Hello,

Our web shops keep asking for an upholstered storage bench for the hall or the foot of the bed: two people sit on it, and blankets and cushions go in under a lift-up padded seat. We expect to sell 20,000 a year at a price in the lower middle of the market.

It may be at most 1,300 mm long and 500 mm deep, with the seat 400 to 500 mm above the floor. We want at least 80 litres of storage for up to 30 kg. Two adults, 180 kg together, must be able to sit down without feeling a hard base.

The lid should lift with one hand, at no more than 30 N at its front edge, open to at least 80 degrees and stay wherever it is let go. Children climb into these things, so the closed compartment must let air in, and 50 N from inside must raise the lid.

It goes out by parcel carrier: 25 kg at most, and no higher than 410 mm before wrapping. The buyer may finish it by hand, without tools. Many buyers change the feet for others from the trade, which have M8 x 1.25 studs; at least 8 mm of thread must engage.

The look is pale leather that wipes clean, divided into equal fields. The seams must run in line over the top and down the front; we notice 3 mm.

The maker will be a volume furniture works with metalwork, sewing, joinery, foam and panel departments, and the usual outside suppliers of mouldings, pressings, turned parts and catalogue fittings.

Regards,
Purchasing, home furniture

**Design reasoning**

## What the brief fixes

Two adults are 180 × 9.81 = 1,766 N, or 883 N each; the program's 1,960 N is about a tenth higher. The bad cases are one person on the lid's front edge between two supports, one person over a single foot, and both on the front edge, so that one long wall carries everything.

The carrier's 410 mm and a seat at 400 to 500 mm pull against each other. I take a seat height of about 450 mm and let the feet come off.

## Six fields set the length

Two people need about a metre. Six fields of 190 mm give 1,140 mm. Seven of 180 mm would also fit, at 1,260 mm, but make the bench about a tenth heavier for no third seat. With one pitch on top, front and back, the inner fields are repeats: eight on the box, eight on the lid's border and four on top.

The height adds up as feet 80, box 284, lid about 83 and thin layers between them: 451 mm. The walls are 40.5 mm thick, made up of cover, 10 mm foam, 3 mm plywood, 25 mm pine, the turned-in cover and lining. That leaves 1,053 × 363 × 251 mm inside, 96 litres.

## Four choices

| Question | Chosen | Alternative | Why it loses |
|---|---|---|---|
| Box | pine frame with 3 mm plywood skins, about 4.5 kg of wall | 15 mm chipboard, about 8.4 kg | takes the bench to about 22 kg, and puts hinge screws into a board's edge |
| Lid support | coil spring whose push falls as it extends, with a brake | gas struts | push is nearly constant: 87 N each would give 15.5 N m at 60 degrees against under 6 N m of lid, and throw it open |
| Feet | screwed on | fixed | buyers couldn't change them, and 451 mm is over the carrier's 410 mm |
| Upright seams | lapped 20 mm, two rows of stitches | turned under | more plies on the rolls, on the rim and under the feet; the lap shows one cut edge, but coated cloth doesn't fray |

A steel frame would also need wood added, because the covers are stapled on.

## From sitter to floor

The seat board is 9 mm plywood on a flat pine frame. One sitter in a bay of 304 × 332 mm gives 883 × 304 / 8 = 33.5 N m, about 8 MPa after taking off two air holes. A 6 mm board would see 2.25 times the stress and sag 3.4 times as much.

The lid rests on ten felt pads: four over the inner posts, four just inboard of the corner posts' middles and one amid each end. The front lid rail, 45 × 18 mm, spans 344 mm between pads: 883 × 344 / 8 = 38 N m, or 16 MPa without help from the board glued to it. A cross rail of the same section carries a sitter over 391 mm, from front pad to rear pad: 883 × 391 / 8 = 43 N m, or 18 MPa, again without the board.

With both sitters on the front edge, the inner posts load the wall 355 mm from the feet's centres: 883 × 355 = 313 N m. The 3 × 279 mm skin alone (section modulus 38,900 mm³) would carry that at 8 MPa. So the skins are glued, and nails only hold them while the glue sets.

Each corner post stands over a foot. A 95 mm wide rail across each end gives the foot its seat and takes the nut. The foot's rim also reaches under the skin's lower edge.

## A lid that stays put

The lid weighs about 6.5 kg: 6.5 × 9.81 × 0.221 = 14.1 N m at the hinge. I design for 15 N m. Unsupported, that is 15 / 0.446 = 34 N at the front edge, over the limit, and the lid would drop.

Two telescopic supports run from the end walls to the lid, 240 mm pin to pin when shut and 375 mm when open. Shut, each pushes 87 N on a 70 mm lever, 12.3 N m together. Open, they push 5 N. The remainder stays below about 2.7 N m all the way, and brakes of 25 N each hold at least 3.3 N m. Lifting takes (15 − 12.3 + 3.5) / 0.446 = 14 N.

The pads keep a 3 mm gap round the rim. Less pads and hinges, it is about 2,160 mm long at the mouth, some 6,000 mm² of air.

## Cloth round corners

The inner fields and the end covers are cut flat and folded round. The outer fields are eased round the corners, so no seam is needed there. The top turns down behind the border and is topstitched through it. Twines pull down the middle of each top seam.

The end covers run 100 mm under the box, so that their inner edges clear the feet. Their side laps do cross each foot's seat, squeezed to about 0.5 mm proud.

## Pieces and how they are made

| Pieces | Material | Process | What it asks |
|---|---|---|---|
| Rails, posts, battens | pine | planed, cross-cut, bored in jigs; nut seats routed | few sections, square ends, two 8 mm dowels a joint |
| Skins, floor, seat board | plywood 3, 6 and 9 mm | panel saw; board drilled | plain rectangles |
| Wall foam, corner strips | polyurethane foam | band knife | constant section, bevelled where the cover turns |
| Seat foam | polyurethane foam, 35 kg/m³ | moulded | rounded edges, no undercut |
| Inner fields, end covers | polyurethane faux leather, 1 mm | cut flat, sewn | allowance along the whole seam |
| Top, outer fields, end borders | the same | stretched over the padding, sewn | rounded edges beneath |
| Wadding | polyester fleece | stretched over the foam | the same |
| Linings, lid cloth, dust cover | black nonwoven | cut or die-cut | holes and notches in the same stroke |
| Rim pads | felt, 3 mm | die-cut | one size |
| Feet | polypropylene | injection-moulded round an M8 × 30 bolt | draft, even walls, thin ribs |

At 20,000 benches a year the seat foam repays its mould, which gives crown, furrows and skirt in one piece. So do 80,000 feet. Hinges, lid supports, tee nuts, bolts, screws, dowels, nails, staples and twine are catalogue parts.

## Building it from the base up

1. Dowel and glue the bottom frame, screw in the tee nuts from above, then glue and nail the floor over them.
2. Add posts, top frame, skins and foam.
3. Pull on the sewn box cover and staple it at rim and base; then fit lining and dust cover, which hide its raw edges.
4. Build the lid: frame, board, foam, wadding, cover, twines, cloth, pads.
5. Screw hinges and supports to the lid, then to the box with the lid held open. Set the brakes.
6. The buyer turns in the four feet.

## Against the brief

| Target | Verdict |
|---|---|
| 1,300 × 500 mm, seat 400 to 500 mm | met: 1,140 × 451 mm, seat 451 mm |
| 80 litres | met: 96 |
| 30 kg of contents | met by calculation: all of it on one floor bay gives 294 × 276 / 8 = 10 N m; about 5 MPa in the floor and less in the battens, against 24 MPa for C24 pine and more for plywood along its face grain |
| 180 kg seated | to be tested; the sums give 18 MPa at most in the wood, but dowelled joints need a load test |
| No hard base felt | to be tested; 44 to 54 mm of foam and wadding over the board, less at its rounded edge |
| Lift at 30 N | met by calculation: 14 N |
| Opens 80 degrees, stays anywhere | met by calculation: 90 degrees, but missed against a wall; brakes to be set on each lid |
| Air, 50 N from inside | air met by calculation, about 6,000 mm²; push met by calculation at the lid's middle, where toy chests are tried too: (15 − 12.3 + 3.5) / 0.221 = 28 N; within about 125 mm of the hinges it takes over 50 N |
| 25 kg | met by estimate, about 18 kg; to be weighed |
| 410 mm packed | met: 371 mm without feet |
| Finished by hand | met: four feet to screw in |
| M8, 8 mm engaged | met with this foot: 11 mm; another foot's stud must project 22 to 26 mm, and Purchasing must say whether the trade's feet do |
| Seams in line within 3 mm | drawn in line; sewing scatter to be tested |
| Equal fields | met on the lid's front and back: six of 190 mm; the top's outer ones show only 182 mm, because the border rolls 8 mm in over the edge, the box's outer ones are 187 mm, because the lid overhangs by 3 mm, and the ends are undivided, so Purchasing must say whether all three may stand |
| Wipes clean | met: coated cloth |
| Price | not costed; material, labour and tooling must be priced before release |

Weak spots, all still in the model; the first must be cured, the second is for Purchasing to settle, the next two stay open until tested, and the last I accept:

- Empty and open, the bench tips backwards under about 20 N at the lid's top edge. The feet already stand at the frame's edge, so the leaflet must warn against leaning on the lid. That won't hold a child back, so safety against tipping is missed. Rear feet out at the 500 mm limit would only double the force: (box 113 N × 0.274 m + lid 64 N × 0.023 m) / 0.812 m = 40 N. Before release, the base itself must be made to resist tipping, within 500 mm and 25 kg; the push to allow for, the feet's reach and any ballast have still to be worked out.
- The open lid reaches about 80 mm behind the closed bench. Against a wall it hardly opens, because its back edge swings out at once. Spacers of 80 mm would make the bench 531 mm deep, over the limit, so I ask Purchasing whether it may stand that far off the wall.
- A sitter's weight must act at least 35 mm in from the lid's edge to fall within the feet. A tipping test with two sitters on the front edge must show whether the front feet have to stand further out.
- The 90-degree stop is inside the bought support, and needs its own test.
- The foot is thick round the bolt's head and may sink there, out of sight.

design.py (build123d, millimetres) builds the pieces and their assembly, and ends with product, the parts list, where each made piece names the folder of its shop programs. Its other words: bodies: what moves as one, the first standing still; joins: how the copies of a body hold; joints: a tree, each at 0 in the pose drawn; holds_by: the pair that keeps a setting, or hand, or load; flexible: thin and springy; stops: copies that meet at the end of a range; loops: pins that close a linkage; order: each copy with the way it comes from, and how far; show: about six seconds of the product at work; in_place: wound, tied or threaded where it sits; carries: the load of its use; yearly: how many are made in a year; spec: the ratings, loads, sizes and flows of such a product. Part 1 of 2:

FILE: design.py
"""Upholstered storage bench: a padded pine box on four feet, with a lid on three hinges and two spring supports."""
import math
from functools import cache

from build123d import *


# Upholstery
LID_L, LID_W, OVERHANG, BOX_H = 1140, 450, 3, 284
BOX_L, BOX_W = LID_L - 2 * OVERHANG, LID_W - 2 * OVERHANG
BOX_CORNER, RIM_R, BASE_R = 12, 11, 6
BORDER_H, LID_CORNER, SHOULDER_R, LIP_R = 73, 22, 15, 13
FIELD = 190  # seam to seam
SEAMS = [k * FIELD for k in range(-2, 3)]  # the back has the front's seams, and each end one near either corner
FIELD_X = [x + FIELD / 2 for x in SEAMS[:-1]]
WELT_H, WELT_R, WELT_IN = 70, 6, 8  # the border rolls over the top's allowance; its edge is hidden in the top's crease in place of being turned under
WELT_END, PAD_SHOULDER = 60, 18  # the top's allowance runs down to here, 7 past the border's topstitch; the padding is rounded under it
STITCH_OFF, STITCH_R, STITCH_DEEP, WELT_STITCH = 5, 0.7, 0.2, 40  # the dent that the thread draws beside each seam; on the border, degrees up its roll
COVER, WADDING, WALL_FOAM, CLOTH = 1, 3, 10, 0.5  # thicknesses
ALLOWANCE = 10  # of each panel at an upright seam
LAP = 2 * ALLOWANCE  # a turned edge can't follow the rolls, so these seams are lapped and stitched twice through both plies
LAP_STEPS = (COVER / 2, COVER, COVER / 2, COVER / 2)  # under, up, over and inside a wall: the foam gives a ply's room, on the wood the plies are squeezed
OVER, UNDER, OVER_END = -0.5, 0.5, -1  # the steps by which a lap's plies lie further in, and an outer field on its end cover
RAMP, RAMP_H = 15, 1.25 * COVER  # a stretched panel's slope toward a lap, and the most that it may rise
FOLD_R, CLIP, LINING_LAP = 2, 1, 10  # the lining's folds, the clip at its corners, and its allowance
TUCK_R = 0.9  # the hollows into which a stretched panel's edges are tucked
WRAP, END_WRAP = 45, 80  # the cover under the lid; at the ends it runs on under the supports' shoes
FOOT_WRAP = 100  # the cover under the box's ends, where it gives each foot a level seat
TURN_DOWN, CLOTH_SET = 42, 11  # the cover inside the rim; the cloths short of the edge
LINING_R, LINING_DROP, PAD_HEM = 3, 4, 2.5
PAD_L, PAD_W, PAD_T = 45, 22, 3  # the lid rests on felt pads, and the gap between them airs the compartment
TWINE_D, TWINE_TAIL, TWINE_HOLE = 1.5, 50, 4  # a twine pulls down the middle of each seam
FOAM_DENSITY = 35  # kg/m3
# The seat's crown: rows of control heights over the border, each from the middle line to the back edge
CROWN_Y = (0, 10, 60, 145, 185, LID_W / 2 - SHOULDER_R)
ON_SEAM, BY_SEAM, NEAR_SEAM = (4, 6, 9, 7, 3, -2.5), (6, 8, 11, 9, 5, -0.5), (11, 11, 11, 9, 5, -0.5)
FULL, BY_END, ON_END = (11, 11, 11, 10, 6, -0.5), (5, 5, 6, 5, 3, -0.5), (-0.5, -0.5, -0.5, -0.5, -0.5, -2)
FURROW, PAD_FURROW = 4, 7  # half the width of a seam's furrow, in the cover and in the padding under it

# Feet
FOOT_H, FOOT_TOP, FOOT_SOLE, SOLE_R = 80, 78, 46, 5
FOOT_X, FOOT_Y = 515, 172  # the rear pair mirrors the front pair
FOOT_WALL, RIB, RIBS, DRAFT, ROOT_R = 3, 1.2, 6, 0.5, 0.8
HUB_D, CORE_D, WIDEST_Z = 21, 22, FOOT_H - 3
STUD_D, STUD_L, STUD_Z, STUD_AF, STUD_HEAD, STUD_HOLE = 8, 30, FOOT_H - 5, 13, 5.3, 9  # ISO 4017 M8 x 30
NUT_H, NUT_FLANGE, NUT_T, NUT_BARREL, NUT_PCD, NUT_SCREW_HOLE, NUT_SINK = 12, 30, 1.8, 10, 21, 4, 6.6  # M8 tee nut
NUT_HOLE, NUT_SEAT, NUT_SUNK, NUT_SCREW_D, NUT_SCREW_L, NUT_PILOT = 10.5, 31, 2.5, 3.5, 16, 2.3
NUT_SCREWS = [Vector(NUT_PCD / 2, 0).rotate(Axis.Z, 120 * k) for k in range(3)]

# Timber
RAIL_T, RAIL_W, TOP_RAIL_H, FOOT_RAIL_W, LID_END_W, LID_RAIL_T = 25, 45, 50, 95, 70, 18
ARRIS = 1.5  # the rails' eased edges
SKIN, FLOOR, BOARD, FLOOR_PLAY, SKIRT = 3, 6, 9, 3, 10
FRAME_L, FRAME_W = (size - 2 * (COVER + WALL_FOAM + SKIN) for size in (BOX_L, BOX_W))
INNER_L, INNER_W = FRAME_L - 2 * RAIL_T, FRAME_W - 2 * RAIL_T
ROOM_L, ROOM_W = INNER_L - 2 * COVER, INNER_W - 2 * COVER
LID_FRAME_L, LID_FRAME_W = (size - 2 * (COVER + WADDING + SKIRT) for size in (LID_L, LID_W))
FRAME_H = BOX_H - 2 * COVER
POST_H, SKIN_H = FRAME_H - RAIL_T - TOP_RAIL_H, FRAME_H - SKIN
WALL_X, WALL_Y = (FRAME_L - RAIL_T) / 2, (FRAME_W - RAIL_T) / 2
CROSS_X = (-160, 160)  # studs, battens and cross rails, clear of the twines
POST_X = (-(FRAME_L - RAIL_W) / 2, *CROSS_X, (FRAME_L - RAIL_W) / 2)
FOOT_RAIL_X, BOTTOM_RAIL_Y = (FRAME_L - FOOT_RAIL_W) / 2, (FRAME_W - RAIL_W) / 2
LID_END_X, LID_RAIL_Y = (LID_FRAME_L - LID_END_W) / 2, (LID_FRAME_W - RAIL_W) / 2
DOWEL_D, DOWEL_L, DOWEL_HOLE, DOWEL_DEEP = 8, 30, 8.1, 16
PAIR, CORNER_PAIR = (-11, 11), (-1, 14)  # two dowels to a joint; at the top corners they clear the posts' dowels
AIR_D, AIR_HOLES = 12, [(x, y) for x in (-2 * FIELD, 0, 2 * FIELD) for y in (-80, 80)]
SCREW_D, SCREW_L, SCREW_HOLE, PILOT, PILOT_DEEP = 4, 20, 4.5, 2.6, 21

# Heights over the floor
BOX_Z = FOOT_H + CLOTH
FRAME_Z, RIM_Z = BOX_Z + COVER, BOX_Z + BOX_H
FLOOR_Z, TOP_RAIL_Z = FRAME_Z + RAIL_T, RIM_Z - COVER - TOP_RAIL_H / 2
LID_Z = RIM_Z + PAD_T + CLOTH
LID_RAIL_Z, BOARD_Z = LID_Z + COVER + LID_RAIL_T / 2, LID_Z + COVER + LID_RAIL_T

# Hinges: wide leaves, swaged to shut with a small gap
HINGE_X, HINGE_Y, HINGE_Z = (-420, 0, 420), 221, (RIM_Z + LID_Z) / 2
HINGE_L, LEAF_W, LEAF_T, LEAF_GAP, PIN_D, KNUCKLES, LEAF_HOLES = 75, 37.5, 1.5, 0.5, 4, 5, (-25, 0, 25)
HINGE_SCREW_X = [x + dx for x in HINGE_X for dx in LEAF_HOLES]
CLOTH_ROOM, OPEN = 2, 90  # the lid cloth's room round the leaves; the lid's swing

# Lid supports: telescopes with a coil spring inside, a brake that a screw sets, and a stop at full length.
SUPPORT_L, STROKE, PUSH_IN, PUSH_OUT, BRAKE = 375, 140, 90, 5, 25  # pin to pin; newtons
TUBE_D, TUBE_BORE, TUBE_L, PLUNGER_D, PISTON_L, COLLAR_D, COLLAR_L, SLIDE_PLAY = 22, 19, 200, 17, 10, 26, 16, 0.2
EYE_D, EYE_T, EYE_REACH, PIVOT_D, STANDOFF, STEEL = 16, 8, 14, 8, 18, 2.5
PLATE_W, PLATE_EDGE, PLATE_SCREWS = 42, 8, [(y, z) for y in (-13, 13) for z in (19, 41)]  # from the pivot
SHOE_W, SHOE_H, SHOE_SCREWS = 24, 16, (-20, -48)
WALL_PIVOT, LID_PIVOT = Vector(0, 145, TOP_RAIL_Z - 30), Vector(0, -91, LID_Z - CLOTH - SHOE_H)
LINING_X = ROOM_L / 2 - CLOTH
SUPPORT_X = LINING_X - STANDOFF
PIN = Vector(0, HINGE_Y, HINGE_Z)
SHUT_SPAN, OPEN_SPAN = ((PIN + (LID_PIVOT - PIN).rotate(Axis.X, -swing) - WALL_PIVOT).length for swing in (0, OPEN))

STAPLE_CROWN, STAPLE_LEG, STAPLE_T, STAPLE_W = 12.8, 10, 0.65, 0.95  # type 80
NAIL_D, NAIL_L, NAIL_HEAD, NAIL_HEAD_T = 1.6, 25, 3.8, 0.5
COVER_PITCH, CLOTH_PITCH, BOARD_PITCH = 25, 50, 170  # of the staples and nails

SIDES = (-1, 1)
PX, NX, PY, NY, PZ, NZ = (1, 0, 0), (-1, 0, 0), (0, 1, 0), (0, -1, 0), (0, 0, 1), (0, 0, -1)
UP, DOWN = (Align.CENTER, Align.CENTER, Align.MIN), (Align.CENTER, Align.CENTER, Align.MAX)


# ---- Timber and boards: length, width, height, and the holes as (mouth, way, diameter, depth)
def bores(mouths, way, d=DOWEL_HOLE, depth=DOWEL_DEEP):
    return [(mouth, way, d, depth) for mouth in mouths]


def end_bores(length, way, places):
    """Dowel holes in both ends of a rail."""
    return [(tuple(Vector(place) - Vector(way) * s * length / 2), tuple(Vector(way) * s), DOWEL_HOLE, DOWEL_DEEP) for s in SIDES for place in places]


TOP_BORES = (bores([(x + d, 0, -TOP_RAIL_H / 2) for x in POST_X for d in PAIR], PZ)
             + bores([(s * WALL_X, RAIL_T / 2, z) for s in SIDES for z in CORNER_PAIR], NY))
LID_BORES = bores([(x + d, RAIL_W / 2, 0) for x in (-LID_END_X, *CROSS_X, LID_END_X) for d in PAIR], NY)
BOTTOM_L, BATTEN_L, CROSS_L = FRAME_L - 2 * FOOT_RAIL_W, FRAME_W - 2 * RAIL_W, LID_FRAME_W - 2 * RAIL_W
NUT_MOUTHS = [(FOOT_X - FOOT_RAIL_X, s * FOOT_Y, RAIL_T / 2) for s in SIDES]
TIMBER = {
    "front_rail": ((FRAME_L, RAIL_T, TOP_RAIL_H), TOP_BORES),
    "hinge_rail": ((FRAME_L, RAIL_T, TOP_RAIL_H), TOP_BORES + bores([(x, 0, TOP_RAIL_H / 2) for x in HINGE_SCREW_X], NZ, PILOT, PILOT_DEEP)),
    "end_rail": ((RAIL_T, INNER_W, TOP_RAIL_H), end_bores(INNER_W, PY, [(0, 0, z) for z in CORNER_PAIR])
                 + bores([(RAIL_T / 2, WALL_PIVOT.Y + y, WALL_PIVOT.Z + z - TOP_RAIL_Z) for y, z in PLATE_SCREWS], NX, PILOT, RAIL_T)),
    "post": ((RAIL_W, RAIL_T, POST_H), end_bores(POST_H, PZ, [(d, 0, 0) for d in PAIR])),
    "bottom_rail": ((BOTTOM_L, RAIL_W, RAIL_T), end_bores(BOTTOM_L, PX, [(0, d, 0) for d in PAIR])
                    + bores([(x + d, BOTTOM_RAIL_Y - WALL_Y, RAIL_T / 2) for x in CROSS_X for d in PAIR], NZ)
                    + bores([(x + d, RAIL_W / 2, 0) for x in CROSS_X for d in PAIR], NY)),
    "foot_rail": ((FOOT_RAIL_W, FRAME_W, RAIL_T), bores([(POST_X[-1] - FOOT_RAIL_X + d, s * WALL_Y, RAIL_T / 2) for s in SIDES for d in PAIR], NZ)
                  + bores([(-FOOT_RAIL_W / 2, s * BOTTOM_RAIL_Y + d, 0) for s in SIDES for d in PAIR], PX)
                  + bores(NUT_MOUTHS, NZ, NUT_SEAT, NUT_SUNK) + bores(NUT_MOUTHS, NZ, NUT_HOLE, RAIL_T)
                  + bores([tuple(at + mouth) for mouth in NUT_MOUTHS for at in NUT_SCREWS], NZ, NUT_PILOT, NUT_SCREW_L + NUT_SUNK)),
    "batten": ((RAIL_W, BATTEN_L, RAIL_T), end_bores(BATTEN_L, PY, [(d, 0, 0) for d in PAIR])),
    "lid_front_rail": ((LID_FRAME_L, RAIL_W, LID_RAIL_T), LID_BORES),
    "lid_hinge_rail": ((LID_FRAME_L, RAIL_W, LID_RAIL_T), LID_BORES + bores([(x, LID_RAIL_Y - WALL_Y, -LID_RAIL_T / 2) for x in HINGE_SCREW_X], PZ, PILOT, LID_RAIL_T)),
    "lid_end_rail": ((LID_END_W, CROSS_L, LID_RAIL_T), end_bores(CROSS_L, PY, [(d, 0, 0) for d in PAIR])
                     + bores([(SUPPORT_X - LID_END_X, LID_PIVOT.Y + y, -LID_RAIL_T / 2) for y in SHOE_SCREWS], PZ, PILOT, LID_RAIL_T)),
    "lid_cross_rail": ((RAIL_W, CROSS_L, LID_RAIL_T), end_bores(CROSS_L, PY, [(d, 0, 0) for d in PAIR])),
    "long_skin": ((FRAME_L + 2 * SKIN, SKIN, SKIN_H), []),
    "end_skin": ((SKIN, FRAME_W, SKIN_H), []),
    "floor": ((INNER_L - FLOOR_PLAY, INNER_W - FLOOR_PLAY, FLOOR), []),
    "seat_board": ((LID_FRAME_L, LID_FRAME_W, BOARD), bores([(x, y, BOARD / 2) for x, y in AIR_HOLES], NZ, AIR_D, BOARD)
                   + bores([(x, 0, BOARD / 2) for x in SEAMS], NZ, TWINE_HOLE, BOARD)),
}


def timber(name, arris=ARRIS):
    size, holes = TIMBER[name]
    with BuildPart() as wood:
        Box(*size)
        if arris:
            fillet(wood.edges().group_by(SortBy.LENGTH)[-1], arris)
        for mouth, way, d, depth in holes:
            with Locations(Plane(mouth, z_dir=way)):
                Cylinder(d / 2, depth, align=UP, mode=Mode.SUBTRACT)
    return wood.part


def make_front_rail(): return timber("front_rail")
def make_hinge_rail(): return timber("hinge_rail")
def make_end_rail(): return timber("end_rail")
def make_post(): return timber("post")
def make_bottom_rail(): return timber("bottom_rail")
def make_foot_rail(): return timber("foot_rail")
def make_batten(): return timber("batten")
def make_lid_front_rail(): return timber("lid_front_rail")
def make_lid_hinge_rail(): return timber("lid_hinge_rail")
def make_lid_end_rail(): return timber("lid_end_rail")
def make_lid_cross_rail(): return timber("lid_cross_rail")
def make_long_skin(): return timber("long_skin", arris=0)
def make_end_skin(): return timber("end_skin", arris=0)
def make_floor(): return timber("floor", arris=0)
def make_seat_board(): return timber("seat_board", arris=0)


# ---- Upholstery of the box
FOAM_SECTION = [(0, 0), (0, FRAME_H), (0.4 * WALL_FOAM, FRAME_H - 2), (WALL_FOAM, FRAME_H - 8), (WALL_FOAM, 4), (WALL_FOAM - 4, 0)]  # bevelled where the cover rounds it
LONG_FOAM_L, END_FOAM_L = FRAME_L + 2 * SKIN, FRAME_W + 2 * SKIN
CORNER_SECTION, CORNER_FOAM_Z = [(0, 0), (WALL_FOAM, 0), (8.5, 4.5), (4.5, 8.5), (0, WALL_FOAM)], (2, FRAME_H - 6)


def wall_foam(length):
    with BuildPart() as foam:
        with BuildSketch(Plane.YZ):
            Polygon(*FOAM_SECTION, align=None)
        extrude(amount=length / 2, both=True)
    return foam.part


def make_long_foam(): return wall_foam(LONG_FOAM_L)
def make_end_foam(): return wall_foam(END_FOAM_L)


def make_corner_foam():
    with BuildPart() as foam:
        with BuildSketch(Plane.XY.offset(CORNER_FOAM_Z[0])):
            Polygon(*CORNER_SECTION, align=None)
        extrude(amount=CORNER_FOAM_Z[1] - CORNER_FOAM_Z[0])
    return foam.part


# A cover's way round the padding: the corners of its face (depth, height), and their radii
WALL_T = (BOX_W - ROOM_W) / 2
OVER_RIM = [(0, 0), (0, BOX_H), (WALL_T, BOX_H), (WALL_T, BOX_H - TURN_DOWN)]
WALL_WAY, END_WAY = (([(wrap, 0), *OVER_RIM], [BASE_R, RIM_R, ARRIS + COVER]) for wrap in (WALL_T, FOOT_WRAP))
END_SEAM_WAY = ([(FOOT_WRAP, 0), (0, 0), (0, BOX_H), (WALL_T - ARRIS - COVER, BOX_H)], [BASE_R, RIM_R])  # it ends at the mouth's corner
BORDER_WAY = ([(WRAP, 0), (0, 0), (0, WELT_H), (WELT_IN, WELT_H)], [LIP_R, WELT_R])
STUD_HOLES = [(s * FOOT_Y, BOX_L / 2 - FOOT_X) for s in SIDES]


def folded(way, thickness, length, plane=Plane.YZ):
    """A strip of cloth that lies to the right of its way."""
    corners, radii = way
    with BuildPart() as cloth:
        with BuildSketch(plane):
            with BuildLine():
                FilletPolyline(*corners, radius=radii)
                offset(amount=thickness, side=Side.RIGHT)
            make_face()
        extrude(amount=length / 2, both=True)
    return cloth.part


def lapped(way, steps, inset=0):
    """A way that lies so many of a lap's steps further in, and inset under its face."""
    corners, radii = way
    shifts = [(Vector(b) - a).normalized().cross(Vector(PZ)) * (steps * step + inset) for a, b, step in zip(corners, corners[1:], LAP_STEPS)]
    moved = [before + after + at for at, before, after in zip(corners, [Vector(), *shifts], [*shifts, Vector()])]
    return [(at.X, at.Y) for at in moved], [r - inset for r in radii]


def ply(way, steps, *insets):
    """The section between two insets of a lapped way."""
    with BuildSketch() as section:
        with BuildLine():
            outer, inner = [FilletPolyline(*corners, radius=radii) for corners, radii in (lapped(way, steps, inset) for inset in insets)]
            for end in (0, 1):
                Line(outer @ end, inner @ end)
        make_face()
    return section.sketch


def eased(way, steps, inset=0):
    """A stretched panel's lapped way: its step runs out just short of the tucked edges."""
    (corners, radii), (level, _) = lapped(way, steps, inset), lapped(way, -steps / 5, inset)
    first, last = ((Vector(level[end]) + (Vector(level[before]) - level[end]).normalized() * COVER) for end, before in ((0, 1), (-1, -2)))
    return [(first.X, first.Y), *corners[1:-1], (last.X, last.Y)], radii


def along(way, section):
    """A section, with its y inward, swept along a way."""
    corners, radii = way
    with BuildPart() as strip:
        with BuildLine(Plane.YZ) as path:
            FilletPolyline(*corners, radius=radii)
        with BuildSketch(Plane(path.line @ 0, PX, path.line % 0)):
            add(section)
        sweep()
    return strip.part


def stitching(way, inset):
    """The dents of the two rows of stitches along a lap whose middle is at x = 0; the cloth follows them at any inset."""
    with BuildSketch() as rows:
        with Locations(*[(s * STITCH_OFF, STITCH_DEEP - STITCH_R) for s in SIDES]):
            Circle(STITCH_R + inset)
    return along(way, rows.sketch)


def seam(way, steps, inset):
    """Shapes the padding in hand for a lap whose middle is at x = 0: a stretched panel dips under its neighbour, or rides over it and shows the stitches."""
    over, flat = steps < 0, LAP + 2 * COVER
    with BuildSketch() as band:
        Trapezoid(flat + 2 * RAMP_H / math.tan(math.radians(RAMP)), RAMP_H, RAMP, rotation=180 * over, align=(Align.CENTER, Align.MAX))
    add(along(eased(way, steps, inset), band.sketch), mode=Mode.ADD if over else Mode.SUBTRACT)
    if over:
        add(stitching(eased(way, steps), inset), mode=Mode.SUBTRACT)


def panel(way):
    """A flat-cut field with its face at y = 0. From end to end of its way, its left edge lies on the last field and its right edge runs under the next."""
    with BuildPart() as field:
        for x, steps in ((-FIELD / 2, OVER), (FIELD / 2 + LAP, UNDER)):
            with BuildSketch(Plane.YZ.offset(x)):
                add(ply(way, steps, 0, COVER))
        loft(ruled=True)
        with Locations((ALLOWANCE - FIELD / 2, 0)):
            add(stitching(lapped(way, OVER + ALLOWANCE / (FIELD + LAP)), 0), mode=Mode.SUBTRACT)
    return field.part


def make_wall_field(): return panel(WALL_WAY)


def make_end_cover():
    # Both its edges run under the outer fields; inside the mouth's corners the turn-downs are stapled side by side, behind the lining
    with BuildPart() as cover:
        add(folded(END_WAY, COVER, ROOM_W))
        add(folded(END_SEAM_WAY, COVER, ROOM_W + 2 * LAP))
        with Locations(*STUD_HOLES):
            Cylinder(STUD_HOLE / 2, COVER, align=UP, mode=Mode.SUBTRACT)
    return cover.part


def padded(length, width, corner, way, inset):
    """The padded shape that a cover goes round, inset under its face, with a seam line up each corner."""
    corners, radii = way
    with BuildPart() as pad:
        with BuildSketch(Plane.XY.offset(inset)):
            RectangleRounded(length - 2 * inset, width - 2 * inset, corner - inset)
        extrude(amount=corners[2][1] - 2 * inset)
        fillet(pad.edges().group_by(Axis.Z)[-1], radii[1] - inset)
        fillet(pad.edges().group_by(Axis.Z)[0], radii[0] - inset)
        tip = corner * (1 - math.cos(math.pi / 4))
        with GridLocations(length - 2 * tip, width - 2 * tip, 2, 2):
            Cylinder(COVER / 2 + inset, corners[2][1], align=UP, mode=Mode.SUBTRACT)
    return pad.part

@cache
def box_pad(inset):
    """The padded box, with its mouth as deep as the cover turns in, and the seams of its two front corners."""
    with BuildPart() as pad:
        add(padded(BOX_L, BOX_W, BOX_CORNER, WALL_WAY, inset))
        with BuildPart(mode=Mode.SUBTRACT) as mouth:
            with Locations((0, 0, BOX_H - TURN_DOWN + COVER - inset)):
                Box(ROOM_L + 2 * inset, ROOM_W + 2 * inset, BOX_H, align=UP)
            if inset:
                fillet(mouth.edges(), TUCK_R)
        fillet(pad.faces().sort_by(Axis.Z)[-1].inner_wires()[0].edges(), ARRIS + COVER - inset)
        with Locations(*[Pos(s * BOX_L / 2, -ROOM_W / 2 - ALLOWANCE) * Rot(Z=s * 90) for s in SIDES]):
            seam(END_SEAM_WAY, OVER_END, inset)
        with Locations((SEAMS[0] + ALLOWANCE, -BOX_W / 2)):
            seam(WALL_WAY, UNDER, inset)
        with Locations((SEAMS[-1] + ALLOWANCE, -BOX_W / 2)):
            seam(WALL_WAY, OVER, inset)
    return pad.part


def outer_field(edge, keep):
    # Eased round its corner in place of a mitred seam
    with BuildPart() as field:
        add(box_pad(0))
        add(box_pad(COVER), mode=Mode.SUBTRACT)
        split(bisect_by=Plane.YZ.offset(edge), keep=keep)
        split(bisect_by=Plane.XZ.offset(ROOM_W / 2))
    return field.part


def make_left_field(): return outer_field(SEAMS[0] + LAP, Keep.BOTTOM)
def make_right_field(): return outer_field(SEAMS[-1], Keep.TOP)

LINING_H = RIM_Z - LINING_DROP - FLOOR_Z - FLOOR
LINING_WAY = ([(ROOM_W / 2, LINING_H), (ROOM_W / 2, 0), (-ROOM_W / 2, 0), (-ROOM_W / 2, LINING_H)], FOLD_R)
END_LINING_W, END_LINING_H = ROOM_W - 2 * CLOTH, LINING_H - CLOTH


def make_lining():
    # One strip down the front wall, over the floor and up the back
    return folded(LINING_WAY, CLOTH, ROOM_L)


def make_end_lining():
    # Its three allowances lie in the long strip
    half, low = END_LINING_W / 2, LINING_R + CLIP
    with BuildPart() as end:
        add(folded(([(half, LINING_LAP), (half, 0), (-half, 0), (-half, LINING_LAP)], LINING_R), CLOTH, END_LINING_H - low, Plane.XY.offset((END_LINING_H + low) / 2)))
        add(folded(([(LINING_LAP, 0), (0, 0), (0, low)], LINING_R), CLOTH, END_LINING_W - 2 * LINING_R))
    return end.part


FEET = [(sx * FOOT_X, sy * FOOT_Y) for sx in SIDES for sy in SIDES]


def make_dust_cover():
    with BuildPart() as cloth:
        with BuildSketch():
            RectangleRounded(BOX_L - 2 * CLOTH_SET, BOX_W - 2 * CLOTH_SET, BASE_R)
            with Locations(*FEET):
                Circle(STUD_HOLE / 2, mode=Mode.SUBTRACT)
        extrude(amount=CLOTH)
    return cloth.part


# ---- Upholstery of the lid
def lid_outline(inset):
    return RectangleRounded(LID_L - 2 * inset, LID_W - 2 * inset, LID_CORNER - inset)


def crown(start, furrow):
    """The back half of a field's face, pulled down at the middle of each seam."""
    half = {0: ON_SEAM, furrow: BY_SEAM, 30: NEAR_SEAM, FIELD / 2: FULL}
    middle = half | {FIELD - x: row for x, row in reversed(half.items())}
    end = half | {FIELD - 65: FULL, FIELD - 40: BY_END, FIELD - SHOULDER_R: ON_END}
    rows = end if start == SEAMS[-1] else middle
    return Face.make_bezier_surface([[(start + x, y, BORDER_H + z) for y, z in zip(CROWN_Y, row)] for x, row in rows.items()])


def lid_block(inset):
    """The padded lid under its crown, inset under the cover's face."""
    with BuildPart() as block:
        with BuildSketch(Plane.XY.offset(inset)):
            lid_outline(inset)
        extrude(amount=BORDER_H - 2 * inset)
        fillet(block.edges().group_by(Axis.Z)[-1], PAD_SHOULDER - inset)
        fillet(block.edges().group_by(Axis.Z)[0], LIP_R - inset)
    return block.part


@cache
def lid_pad(inset):
    """The padded lid with its six fields."""
    with BuildPart() as pad:
        for start in SEAMS[2:]:
            extrude(Pos(Z=-inset) * crown(start, PAD_FURROW), BORDER_H / 2, dir=NZ)
        mirror(about=Plane.XZ)
        mirror(about=Plane.YZ)
        add(lid_block(inset))
    return pad.part


def top_block(inset):
    """The lid's shape under the top, which turns down at the border's edge and runs on behind its roll."""
    with BuildPart() as block:
        with BuildSketch(Plane.XY.offset(BORDER_H / 2)):
            lid_outline(WELT_IN + inset)
        extrude(amount=BORDER_H / 2 - inset)
        fillet(block.edges().group_by(Axis.Z)[-1], BORDER_H - WELT_H + COVER - inset)
        add(padded(LID_L, LID_W, LID_CORNER, BORDER_WAY, COVER + inset))
        if inset:
            fillet(block.edges(Select.NEW), TUCK_R)
    return block.part


def top_pad(start, inset):
    """One field of the padded lid, with the lines that its rows of stitches sink."""
    top = crown(start, FURROW)
    with BuildPart() as pad:
        extrude(Pos(Z=-inset) * top, BORDER_H / 2, dir=NZ)
        for x in {start + STITCH_OFF, min(start + FIELD - STITCH_OFF, SEAMS[-1] + STITCH_OFF)}:
            on_face = top.intersect(Plane.YZ.offset(x)).edge()
            line = Pos(Z=STITCH_R - STITCH_DEEP) * Edge.make_spline([on_face @ (k / 20) for k in range(21)])
            with BuildSketch(Plane(line @ 0, z_dir=PY)):
                Circle(STITCH_R + inset)
            sweep(path=line, normal=PY, mode=Mode.SUBTRACT)
        mirror(about=Plane.XZ)
        add(top_block(inset))
        with Locations((start + FIELD / 2, 0, BORDER_H / 2)):
            Box(FIELD - 2 * inset, LID_W, BORDER_H, align=UP, mode=Mode.INTERSECT)
    return pad.part


def top_field(start):
    # Stretched to the crown, with its allowances turned down all round: face to face with the next field's, and behind the border's topstitch
    with BuildPart() as field:
        with Locations((start + FIELD / 2, 0, WELT_END)):
            Box(FIELD, LID_W, BORDER_H, align=UP)
        add(top_pad(start, 0), mode=Mode.INTERSECT)
        add(top_pad(start, COVER), mode=Mode.SUBTRACT)
    return field.part


def make_top_field(): return top_field(0)
def make_top_end_field(): return top_field(SEAMS[-1])


STITCH_AT = Vector(0, WELT_R, WELT_H - WELT_R) + Vector(0, STITCH_DEEP - STITCH_R - WELT_R).rotate(Axis.X, -WELT_STITCH)


def make_border_field():
    with BuildPart() as field:
        add(panel(BORDER_WAY))
        with Locations(Plane(STITCH_AT + (ALLOWANCE, 0, 0), z_dir=(FIELD + LAP, LAP_STEPS[1], -LAP_STEPS[2]))):
            Cylinder(STITCH_R, 2 * FIELD, mode=Mode.SUBTRACT)
    return field.part


def border_pad(inset):
    """The lid's padded edge. Under the cover it has a boss where the border ends: under the rails, and against the top."""
    with BuildSketch(Plane.XY.offset(STITCH_AT.Z)) as topstitch:
        lid_outline(STITCH_AT.Y)
    with BuildPart() as pad:
        add(padded(LID_L, LID_W, LID_CORNER, BORDER_WAY, inset))
        if inset:
            with BuildSketch():
                RectangleRounded(LID_L - 2 * END_WRAP, LID_W - 2 * WRAP, BASE_R)
            with BuildSketch(Plane.XY.offset(WELT_H)):
                lid_outline(WELT_IN)
            extrude(amount=LIP_R, both=True)
            fillet(pad.edges(Select.NEW), TUCK_R)
        with Locations((SEAMS[-1] + ALLOWANCE, -LID_W / 2)):
            seam(BORDER_WAY, OVER, inset)
        with Locations(Pos(SEAMS[-1] - ALLOWANCE, LID_W / 2) * Rot(Z=180)):
            seam(BORDER_WAY, UNDER, inset)
        line = topstitch.wire()
        with BuildSketch(Plane(line @ 0, z_dir=line % 0)):
            Circle(STITCH_R + inset)
        sweep(path=line, mode=Mode.SUBTRACT)
    return pad.part


BORDER_CUT = Plane((SEAMS[-1], -LID_W / 2, 0), z_dir=(LID_W, LAP, 0))  # the end border lies on the front's field, and runs under the back's


def make_end_border():
    # The end and both outer fields, eased round the corners in place of two mitred seams
    with BuildPart() as border:
        add(border_pad(0))
        add(border_pad(COVER), mode=Mode.SUBTRACT)
        split(bisect_by=BORDER_CUT)
    return border.part


def lid_padding(inset):
    """What the cover holds above and round the lid's wood, down into the lip."""
    with BuildPart() as padding:
        add(lid_pad(inset))
        Box(LID_FRAME_L, LID_FRAME_W, COVER + LID_RAIL_T + BOARD, align=UP, mode=Mode.SUBTRACT)
    return padding.part


def make_wadding():
    with BuildPart() as wadding:
        add(lid_padding(COVER))
        add(lid_pad(COVER + WADDING), mode=Mode.SUBTRACT)
        split(bisect_by=Plane.XY.offset(PAD_HEM))
    return wadding.part


def make_seat_foam():
    # Moulded to the crown, with a skirt round board and rails
    return lid_padding(COVER + WADDING)


def make_rim_pad():
    with BuildPart() as pad:
        with BuildSketch():
            RectangleRounded(PAD_L, PAD_W, PAD_T)
        extrude(amount=PAD_T)
    return pad.part


def make_lid_cloth():
    with BuildPart() as cloth:
        with BuildSketch():
            RectangleRounded(LID_L - 2 * CLOTH_SET, LID_W - 2 * CLOTH_SET, BASE_R)
            with Locations(*[(x, HINGE_Y) for x in HINGE_X]):
                RectangleRounded(HINGE_L + 2 * CLOTH_ROOM, 2 * (LEAF_W + CLOTH_ROOM), CLOTH_ROOM, mode=Mode.SUBTRACT)
        extrude(amount=CLOTH)
    return cloth.part


# ---- Foot
def make_foot_stud():
    with BuildPart() as stud:
        with BuildSketch(Plane.XY.offset(STUD_Z)):
            RegularPolygon(STUD_AF / 2, 6, major_radius=False)
        extrude(amount=-STUD_HEAD)
        with Locations((0, 0, STUD_Z)):
            Cylinder(STUD_D / 2, STUD_L, align=UP)
    return stud.part


def make_foot():
    """A tapered cup with six ribs, and a tube inside it that is moulded round the stud's head. Rim, ribs and hub seat together under the foot rail."""
    rim, taper, core_top = FOOT_TOP / 2, (FOOT_TOP - FOOT_SOLE) / 2 / WIDEST_Z, STUD_Z - STUD_HEAD - FOOT_WALL
    with BuildPart() as rib:
        with BuildSketch(Plane.YZ):
            Trapezoid(RIB + 2 * FOOT_H * math.tan(math.radians(DRAFT)), FOOT_H, 90 - DRAFT, align=(Align.CENTER, Align.MIN))
        extrude(amount=rim)
    with BuildPart() as pocket:
        with BuildSketch(Plane.XZ):
            Polygon((CORE_D / 2 + FOOT_WALL, FOOT_WALL), (FOOT_SOLE / 2 - FOOT_WALL + taper * FOOT_WALL, FOOT_WALL), (rim - FOOT_WALL, FOOT_H), (HUB_D / 2, FOOT_H), align=None)
        revolve(axis=Axis.Z, revolution_arc=360 / RIBS)
        with Locations(Rot(), Rot(Z=360 / RIBS)):
            add(rib.part, mode=Mode.SUBTRACT)
        fillet(pocket.edges() - pocket.edges().group_by(Axis.Z)[-1], ROOT_R)
    with BuildPart() as foot:
        with BuildSketch(Plane.XZ):
            Polygon((CORE_D / 2, 0), (FOOT_SOLE / 2, 0), (rim, WIDEST_Z), (rim - 0.5, FOOT_H), (0, FOOT_H), (0, core_top), (HUB_D / 2 - FOOT_WALL, core_top), align=None)
            fillet(vertices().group_by(Axis.Y)[1].sort_by(Axis.X)[-1], 2 * ROOT_R)
            fillet(vertices().group_by(Axis.Y)[0].sort_by(Axis.X)[-1], SOLE_R)
        revolve(axis=Axis.Z)
        with PolarLocations(0, RIBS):
            add(pocket.part, mode=Mode.SUBTRACT)
        add(make_foot_stud(), mode=Mode.SUBTRACT)
    return foot.part


# ---- Bought parts. A lid support's pins run along z, and its telescope along x; spring and brake lining are inside it
def make_support_plate():
    """Lies on the wall at z = -STANDOFF; its screws are toward +y."""
    height = PLATE_SCREWS[-1][1] + 2 * PLATE_EDGE
    with BuildPart() as plate:
        with BuildSketch(Plane.XY.offset(-STANDOFF)):
            with Locations((0, height / 2 - PLATE_EDGE)):
                RectangleRounded(PLATE_W, height, PLATE_EDGE)
            with Locations(*PLATE_SCREWS):
                Circle(SCREW_HOLE / 2, mode=Mode.SUBTRACT)
        extrude(amount=STEEL)
        with Locations((0, 0, -STANDOFF)):
            Cylinder(EYE_D / 2 - 1, STANDOFF + EYE_T / 2 + STEEL, align=UP)
        add(eye_room(), mode=Mode.SUBTRACT)
    return plate.part


def make_support_shoe():
    """A fork under the lid, which lies at y = SHOE_H; its screws are toward -x."""
    with BuildPart() as shoe:
        with BuildSketch(Plane.XZ.offset(-SHOE_H)):
            with Locations((SHOE_SCREWS[-1] / 2, 0)):
                RectangleRounded(2 * PLATE_EDGE - SHOE_SCREWS[-1], SHOE_W, STEEL)
            with Locations(*[(x, 0) for x in SHOE_SCREWS]):
                Circle(SCREW_HOLE / 2, mode=Mode.SUBTRACT)
        extrude(amount=STEEL)
        with BuildSketch():
            Circle(EYE_D / 2)
            Rectangle(EYE_D, SHOE_H, align=(Align.CENTER, Align.MIN))
        extrude(amount=EYE_T / 2 + STEEL, both=True)
        add(eye_room(), mode=Mode.SUBTRACT)
    return shoe.part


def eye_room():
    with BuildPart() as room:
        Cylinder(SHOE_H - STEEL, EYE_T + 2 * SLIDE_PLAY)
        Hole(PIVOT_D / 2)
    return room.part


def telescope(*outline):
    """An eye at the origin, and a round body of this half section that runs on from it."""
    with BuildPart() as part:
        with BuildSketch():
            SlotCenterPoint((EYE_REACH / 2, 0), (0, 0), EYE_D)
            Circle((PIVOT_D + SLIDE_PLAY) / 2, mode=Mode.SUBTRACT)
            split(bisect_by=Plane.YZ.offset(EYE_REACH), keep=Keep.BOTTOM)
        extrude(amount=EYE_T / 2, both=True)
        with BuildSketch():
            Polygon((EYE_REACH, 0), *[(x, d / 2) for x, d in outline], align=None)
        revolve(axis=Axis.X)
    return part.part


MOUTH = EYE_REACH + TUBE_L
COLLAR = MOUTH - COLLAR_L


def make_support_tube():
    """The collar at its mouth is the stop, and holds the brake and its screw."""
    guide, bottom = PLUNGER_D + SLIDE_PLAY, COLLAR - STROKE - PISTON_L
    with BuildPart() as tube:
        add(telescope((EYE_REACH, TUBE_D), (COLLAR, TUBE_D), (COLLAR, COLLAR_D), (MOUTH, COLLAR_D), (MOUTH, guide), (COLLAR, guide), (COLLAR, TUBE_BORE), (bottom, TUBE_BORE), (bottom, 0)))
        with Locations(Plane(((COLLAR + MOUTH) / 2, -TUBE_D / 2, 0), z_dir=NY)):
            Cylinder(PIVOT_D / 2, 5, align=UP)
    return tube.part


def make_support_plunger():
    neck, piston = OPEN_SPAN - COLLAR, TUBE_BORE - SLIDE_PLAY
    return telescope((EYE_REACH, PLUNGER_D), (neck, PLUNGER_D), (neck, piston), (neck + PISTON_L, piston), (neck + PISTON_L, 0))


def hinge_leaf(first):
    """A leaf under z = 0, with every other knuckle from the first; the pin runs along x."""
    pitch, r, face = HINGE_L / KNUCKLES, PIN_D / 2 + LEAF_T, -LEAF_GAP / 2
    knuckles = [(k + 0.5) * pitch - HINGE_L / 2 for k in range(first, KNUCKLES, 2)]
    with BuildPart() as leaf:
        with Locations((0, -(LEAF_W + r + 0.3) / 2, face)):
            Box(HINGE_L, LEAF_W - r - 0.3, LEAF_T, align=DOWN)
        with Locations(*[(x, 0) for x in knuckles]):
            Cylinder(r, pitch - 0.15, rotation=(0, 90, 0))
        with Locations(*[(x, 0, face) for x in knuckles]):
            Box(pitch - 0.15, 2 * r, LEAF_T, align=(Align.CENTER, Align.MAX, Align.MAX))
        with Locations(*[(x, WALL_Y - HINGE_Y, face) for x in LEAF_HOLES]):
            CounterSinkHole(SCREW_HOLE / 2, SCREW_D, counter_sink_angle=90)
    return leaf.part


def make_fixed_leaf():
    with BuildPart() as leaf:
        add(hinge_leaf(0))
        Cylinder(PIN_D / 2, HINGE_L, rotation=(0, 90, 0))
    return leaf.part


def make_moving_leaf():
    with BuildPart() as leaf:
        add(hinge_leaf(1), rotation=(0, 180, 0))
        Cylinder(PIN_D / 2 + 0.05, HINGE_L, rotation=(0, 90, 0), mode=Mode.SUBTRACT)
    return leaf.part


def screw(d, length, head):
    """A cross-recessed wood screw under a head of this half section."""
    with BuildPart() as part:
        with BuildSketch(Plane.XZ):
            Polygon(*head, (d / 2, 1.2 * d - length), (0.15, -length), (0, -length), align=None)
        revolve(axis=Axis.Z)
        with Locations(*[Pos(Z=head[0][1]) * Rot(Z=turn) for turn in (0, 90)]):
            Box(d, d / 5, d / 3, align=DOWN, mode=Mode.SUBTRACT)
    return part.part


def countersunk(d, length): return screw(d, length, [(0, 0), (d, 0), (d / 2, -d / 2)])
def make_hinge_screw(): return countersunk(SCREW_D, SCREW_L)
def make_nut_screw(): return countersunk(NUT_SCREW_D, NUT_SCREW_L)
def make_stay_screw(): return screw(SCREW_D, SCREW_L, [(0, 2.9), (2.6, 2.9), (SCREW_D, 1.6), (SCREW_D, 0), (SCREW_D / 2, 0)])


def make_tee_nut():
    with BuildPart() as nut:
        Cylinder(NUT_FLANGE / 2, NUT_T, align=UP)
        Cylinder(NUT_BARREL / 2, NUT_H - NUT_T, align=DOWN)
        with Locations(*[at + (0, 0, NUT_T) for at in NUT_SCREWS]):
            CounterSinkHole(NUT_SCREW_HOLE / 2, NUT_SINK / 2, depth=NUT_T, counter_sink_angle=90)
        Hole(STUD_D / 2)
    return nut.part


def make_twine():
    """Down from the seam, through the board, and along its underside."""
    with BuildPart() as twine:
        with BuildLine(Plane.YZ):
            FilletPolyline((0, LID_Z + WELT_END - BOARD_Z), (0, -TWINE_D / 2), (TWINE_TAIL, -TWINE_D / 2), radius=TWINE_D)
        with BuildSketch(Plane.XY.offset(LID_Z + WELT_END - BOARD_Z)):
            Circle(TWINE_D / 2)
        sweep()
    return twine.part


def make_nail():
    with BuildPart() as nail:
        with BuildSketch(Plane.XZ):
            Polygon((0, NAIL_HEAD_T), (NAIL_HEAD / 2, NAIL_HEAD_T), (NAIL_HEAD / 2, 0), (NAIL_D / 2, 0), (NAIL_D / 2, 2.5 - NAIL_L), (0.1, -NAIL_L), (0, -NAIL_L), align=None)
        revolve(axis=Axis.Z)
    return nail.part


def make_dowel():
    with BuildPart() as dowel:
        Cylinder(DOWEL_D / 2, DOWEL_L)
        chamfer(dowel.edges().filter_by(GeomType.CIRCLE), 1)
    return dowel.part


def make_staple():
    with BuildPart() as staple:
        with Locations((0, 0, STAPLE_T)):
            Box(STAPLE_CROWN, STAPLE_W, STAPLE_LEG, align=DOWN)
        Box(STAPLE_CROWN - 2 * STAPLE_T, STAPLE_W, STAPLE_LEG, align=DOWN, mode=Mode.SUBTRACT)
    return staple.part


# ---- Places and order
TURNS, CORNERS = (Rot(), Rot(Z=180)), ((1, 1), (-1, 1), (-1, -1), (1, -1))
BASE_Z = FRAME_Z + RAIL_T / 2
NUTS = [Pos(x, y, FLOOR_Z - NUT_SUNK) * TURNS[x < 0] for x, y in FEET]
POSTS = [(x, s * WALL_Y) for s in SIDES for x in POST_X]
LID_CROSS = {"Lid end rail-1": -LID_END_X, "Lid cross rail-1": CROSS_X[0], "Lid cross rail-2": CROSS_X[1], "Lid end rail-2": LID_END_X}
POST_FEET = [name for k in (1, 2) for name in ("Foot rail-1", f"Bottom rail-{k}", f"Bottom rail-{k}", "Foot rail-2")]
TOP_RAILS, LID_RAILS = {-1: "Front rail-1", 1: "Hinge rail-1"}, {-1: "Lid front rail-1", 1: "Lid hinge rail-1"}
NUMBER = {-1: 1, 1: 2}

DOWELS = [  # joint, middle, the way it is put in from, the two pieces
    *[("batten", (x + d, s * BATTEN_L / 2, BASE_Z), (0, s, 0), f"Batten-{k}", f"Bottom rail-{NUMBER[s]}") for s in SIDES for k, x in enumerate(CROSS_X, 1) for d in PAIR],
    *[("base", (s * BOTTOM_L / 2, t * BOTTOM_RAIL_Y + d, BASE_Z), (s, 0, 0), f"Bottom rail-{NUMBER[t]}", f"Foot rail-{NUMBER[s]}") for s in SIDES for t in SIDES for d in PAIR],
    *[("post foot", (x + d, y, FLOOR_Z), PZ, POST_FEET[k], f"Post-{k + 1}") for k, (x, y) in enumerate(POSTS) for d in PAIR],
    *[("post head", (x + d, y, FLOOR_Z + POST_H), PZ, f"Post-{k}", TOP_RAILS[y / WALL_Y]) for k, (x, y) in enumerate(POSTS, 1) for d in PAIR],
    *[("top", (t * WALL_X, s * INNER_W / 2, TOP_RAIL_Z + d), (0, s, 0), f"End rail-{NUMBER[t]}", TOP_RAILS[s]) for s in SIDES for t in SIDES for d in CORNER_PAIR],
    *[("lid", (x + d, s * CROSS_L / 2, LID_RAIL_Z), (0, s, 0), name, LID_RAILS[s]) for s in SIDES for name, x in LID_CROSS.items() for d in PAIR],
]


def spaced(reach, pitch):
    count = round(2 * reach / pitch)
    return [reach * (2 * k / count - 1) for k in range(count + 1)]

def row(x, y, z, pitch, way, short=STAPLE_CROWN, clear=(), sunk=STAPLE_T / 2):
    """Staples or nails round a rectangle that reaches to x and y, from short of each corner to short of the next.
    They come from way, or from the "inside" or "outside", keep clear of each (x, y, radius), and sink a little into the face."""
    places = [((u, s * y, z), PX, Vector(0, s)) for s in SIDES for u in spaced(x - short, pitch)] + [((s * x, v, z), PY, Vector(s, 0)) for s in SIDES for v in spaced(y - short, pitch)]
    return [Plane(at, along, {"inside": -out, "outside": out}.get(way, way)).offset(-sunk) for at, along, out in places
            if all(math.dist(at[:2], spot) > radius + STAPLE_CROWN / 2 for *spot, radius in clear)]


PLATES = [(s * LINING_X, WALL_PIVOT.Y, PLATE_W / 2) for s in SIDES]
LEAVES = [(x, WALL_Y, HINGE_L / 2 + CLOTH_ROOM) for x in HINGE_X]
PLATE_PILOTS = [(s * LINING_X, WALL_PIVOT.Y + y, SCREW_D) for s in SIDES for y, _ in PLATE_SCREWS]
STAPLE_ROWS = {
    "rim": row(ROOM_L / 2, ROOM_W / 2, RIM_Z - TURN_DOWN + 10, COVER_PITCH, "inside", clear=PLATE_PILOTS),
    "lining": row(LINING_X, ROOM_W / 2 - CLOTH, RIM_Z - LINING_DROP - 6, CLOTH_PITCH, "inside", 2 * LINING_LAP, PLATES),
    "base": row(WALL_X - 5, WALL_Y - 5, BOX_Z, COVER_PITCH, NZ),
    "dust cover": row(WALL_X + 3, WALL_Y + 3, FOOT_H, CLOTH_PITCH, NZ, clear=[(*at, FOOT_TOP / 2) for at in FEET]),
    "lid twine": [Plane((x, y, BOARD_Z - TWINE_D), PX, NZ).offset(-TWINE_D / 4) for x in SEAMS for y in (TWINE_TAIL - 25, TWINE_TAIL - 10)],
    "lid cover": row(LID_END_X, WALL_Y - 5, LID_Z, COVER_PITCH, NZ, clear=LEAVES),
    "lid cloth": row(WALL_X + 3, WALL_Y + 3, LID_Z - CLOTH, CLOTH_PITCH, NZ, clear=LEAVES),
}
NAIL_ROWS = {  # they hold the plywood while its glue sets
    "floor": row(FOOT_X - 25, INNER_W / 2 - 10, FLOOR_Z + FLOOR, BOARD_PITCH, PZ, 75),
    "skins": [nail for z in (BASE_Z, TOP_RAIL_Z) for nail in row(LONG_FOAM_L / 2, END_FOAM_L / 2, z, BOARD_PITCH, "outside", 70, sunk=0)],
    "lid board": row(LID_END_X - 20, LID_RAIL_Y - 10, BOARD_Z + BOARD, BOARD_PITCH, PZ, 95, sunk=0),
}
DRIVEN = [(f"{piece}-{k}", name, plane) for piece, rows in (("Staple", STAPLE_ROWS), ("Nail", NAIL_ROWS))
          for k, (name, plane) in enumerate(((name, plane) for name in rows for plane in rows[name]), 1)]
PAD_X = (-(ROOM_L - PAD_L) / 2, *CROSS_X, (ROOM_L - PAD_L) / 2)  # over the posts, clear of the end seams' laps
PADS = [*(Pos(x, s * WALL_Y) for s in SIDES for x in PAD_X), *(Pos(s * WALL_X, 0) * Rot(Z=90) for s in SIDES)]  # and amid each end


def pivot(s, at, toward):
    """A pivot of the support on side s, with x pointing toward that way and y upward."""
    return Plane(at + (s * SUPPORT_X, 0, 0), toward, PX if Vector(toward).Y > 0 else NX).location


WALL_PLATES = [pivot(s, WALL_PIVOT, (0, -s, 0)) for s in SIDES]
SHOES = [pivot(s, LID_PIVOT, PY) for s in SIDES]


def copies(name, count, first=1):
    return [f"{name}-{first + k}" for k in range(count)]


def put(names, way=PZ, travel=60):
    return {"put": [names] if isinstance(names, str) else names, "from": way, "travel": travel}


def pair(piece, *ways):
    return [put(f"{piece}-{n}", way) for n, way in enumerate(ways, 1)]


def sewn(name, panels):
    return {"group": name, "steps": [put(piece, PZ, BOX_H) for piece in panels]}


def dowel_steps(joint):
    ways = dict.fromkeys(way for kind, _, way, *_ in DOWELS if kind == joint)
    return [put([f"Dowel-{k}" for k, d in enumerate(DOWELS, 1) if (d[0], d[2]) == (joint, way)], way) for way in ways]


def drive(*rows):
    """The staples or nails of these rows, a step for each way that they come from."""
    ways = dict.fromkeys((name, tuple(plane.z_dir)) for _, name, plane in DRIVEN if name in rows)
    return [put([copy for copy, name, plane in DRIVEN if (name, tuple(plane.z_dir)) == key], key[1], NAIL_L + 5) for key in ways]


if __name__ == "__main__":
    end_rail, post, bottom_rail, foot_rail, batten = make_end_rail(), make_post(), make_bottom_rail(), make_foot_rail(), make_batten()
    lid_end_rail, lid_cross_rail, long_skin, end_skin = make_lid_end_rail(), make_lid_cross_rail(), make_long_skin(), make_end_skin()
    long_foam, end_foam, corner_foam, end_lining = make_long_foam(), make_end_foam(), make_corner_foam(), make_end_lining()
    wall_field, left_field, right_field, end_cover = make_wall_field(), make_left_field(), make_right_field(), make_end_cover()
    border_field, end_border, top, top_end = make_border_field(), make_end_border(), make_top_field(), make_top_end_field()
    foot, stud, tee_nut, dowel, staple, nail = make_foot(), make_foot_stud(), make_tee_nut(), make_dowel(), make_staple(), make_nail()
    fixed_leaf, moving_leaf, hinge_screw, stay_screw = make_fixed_leaf(), make_moving_leaf(), make_hinge_screw(), make_stay_screw()
    plate, tube, plunger, shoe = make_support_plate(), make_support_tube(), make_support_plunger(), make_support_shoe()
    twine, rim_pad, nut_screw = make_twine(), make_rim_pad(), make_nut_screw()
    assembly = Compound(children=[
        *[Pos(x, 0, BASE_Z) * batten for x in CROSS_X],  # Batten
        *[turn * Pos(0, -BOTTOM_RAIL_Y, BASE_Z) * bottom_rail for turn in TURNS],  # Bottom rail
        *[turn * Pos(FOOT_RAIL_X, 0, BASE_Z) * foot_rail for turn in TURNS[::-1]],  # Foot rail
        *[Pos(x, y, FLOOR_Z + POST_H / 2) * post for x, y in POSTS],  # Post
        Pos(0, -WALL_Y, TOP_RAIL_Z) * make_front_rail(),  # Front rail-1
        Pos(0, WALL_Y, TOP_RAIL_Z) * Rot(Z=180) * make_hinge_rail(),  # Hinge rail-1
        *[Pos(s * WALL_X, 0, TOP_RAIL_Z) * end_rail for s in SIDES],  # End rail
        Pos(0, 0, FLOOR_Z + FLOOR / 2) * make_floor(),  # Floor-1
        *[Pos(0, s * (FRAME_W + SKIN) / 2, FRAME_Z + SKIN_H / 2) * long_skin for s in SIDES],  # Long skin
        *[Pos(s * (FRAME_L + SKIN) / 2, 0, FRAME_Z + SKIN_H / 2) * end_skin for s in SIDES],  # End skin
        *[turn * Pos(0, END_FOAM_L / 2, FRAME_Z) * long_foam for turn in TURNS[::-1]],  # Long foam
        *[turn * Pos(-LONG_FOAM_L / 2, 0, FRAME_Z) * Rot(Z=90) * end_foam for turn in TURNS],  # End foam
        *[Pos(sx * LONG_FOAM_L / 2, sy * END_FOAM_L / 2, FRAME_Z) * Rot(Z=90 * k) * corner_foam for k, (sx, sy) in enumerate(CORNERS)],  # Corner foam
        *[turn * Pos(x, -BOX_W / 2, BOX_Z) * wall_field for turn in TURNS for x in FIELD_X],  # Wall field
        *[turn * Pos(Z=BOX_Z) * left_field for turn in TURNS],  # Left field
        *[turn * Pos(Z=BOX_Z) * right_field for turn in TURNS],  # Right field
        *[turn * Pos(-BOX_L / 2, 0, BOX_Z) * Rot(Z=-90) * end_cover for turn in TURNS],  # End cover
        Pos(Z=FLOOR_Z + FLOOR) * make_lining(),  # Lining-1
        *[turn * Pos(-ROOM_L / 2, 0, FLOOR_Z + FLOOR + CLOTH) * Rot(Z=-90) * end_lining for turn in TURNS],  # End lining
        Pos(Z=FOOT_H) * make_dust_cover(),  # Dust cover-1
        *[place * tee_nut for place in NUTS],  # Tee nut
        *[place * Pos(at + (0, 0, NUT_T)) * nut_screw for place in NUTS for at in NUT_SCREWS],  # Nut screw
        *[Pos(x, y) * foot for x, y in FEET],  # Foot
        *[Pos(x, y) * stud for x, y in FEET],  # Foot stud
        Pos(0, -LID_RAIL_Y, LID_RAIL_Z) * make_lid_front_rail(),  # Lid front rail-1
        Pos(0, LID_RAIL_Y, LID_RAIL_Z) * Rot(Z=180) * make_lid_hinge_rail(),  # Lid hinge rail-1
        *[Pos(s * LID_END_X, 0, LID_RAIL_Z) * Rot(Y=90 - 90 * s) * lid_end_rail for s in SIDES],  # Lid end rail
        *[Pos(x, 0, LID_RAIL_Z) * lid_cross_rail for x in CROSS_X],  # Lid cross rail
        Pos(Z=BOARD_Z + BOARD / 2) * make_seat_board(),  # Seat board-1
        Pos(Z=LID_Z) * make_seat_foam(),  # Seat foam-1
        Pos(Z=LID_Z) * make_wadding(),  # Wadding-1
        *[Pos(x, 0, LID_Z) * top for x in SEAMS[:-1]],  # Top field
        *[turn * Pos(Z=LID_Z) * top_end for turn in TURNS[::-1]],  # Top end field
        *[turn * Pos(x, -LID_W / 2, LID_Z) * border_field for turn in TURNS for x in FIELD_X],  # Border field
        *[turn * Pos(Z=LID_Z) * end_border for turn in TURNS[::-1]],  # End border
        *[Pos(x, 0, BOARD_Z) * twine for x in SEAMS],  # Twine
        Pos(Z=LID_Z - CLOTH) * make_lid_cloth(),  # Lid cloth-1
        *[Pos(Z=RIM_Z) * place * rim_pad for place in PADS],  # Rim pad
        *[Pos(x, HINGE_Y, HINGE_Z) * fixed_leaf for x in HINGE_X],  # Fixed leaf
        *[Pos(x, HINGE_Y, HINGE_Z) * moving_leaf for x in HINGE_X],  # Moving leaf
        *[Pos(x, WALL_Y, HINGE_Z) * Rot(X=turn) * Pos(Z=-LEAF_GAP / 2) * hinge_screw for turn in (0, 180) for x in HINGE_SCREW_X],  # Hinge screw
        *[place * plate for place in WALL_PLATES],  # Support plate
        *[pivot(s, WALL_PIVOT, LID_PIVOT - WALL_PIVOT) * tube for s in SIDES],  # Support tube
        *[pivot(s, LID_PIVOT, WALL_PIVOT - LID_PIVOT) * plunger for s in SIDES],  # Support plunger
        *[place * shoe for place in SHOES],  # Support shoe
        *[place * Pos(y, z, STEEL - STANDOFF) * stay_screw for place in WALL_PLATES for y, z in PLATE_SCREWS],  # Stay screw
        *[place * Pos(x, SHOE_H - STEEL) * Rot(X=90) * stay_screw for place in SHOES for x in SHOE_SCREWS],  # Stay screw
        *[Plane(at, z_dir=way).location * dowel for _, at, way, *_ in DOWELS],  # Dowel
        *[plane.location * staple for planes in STAPLE_ROWS.values() for plane in planes],  # Staple
        *[plane.location * nail for planes in NAIL_ROWS.values() for plane in planes],  # Nail
    ])
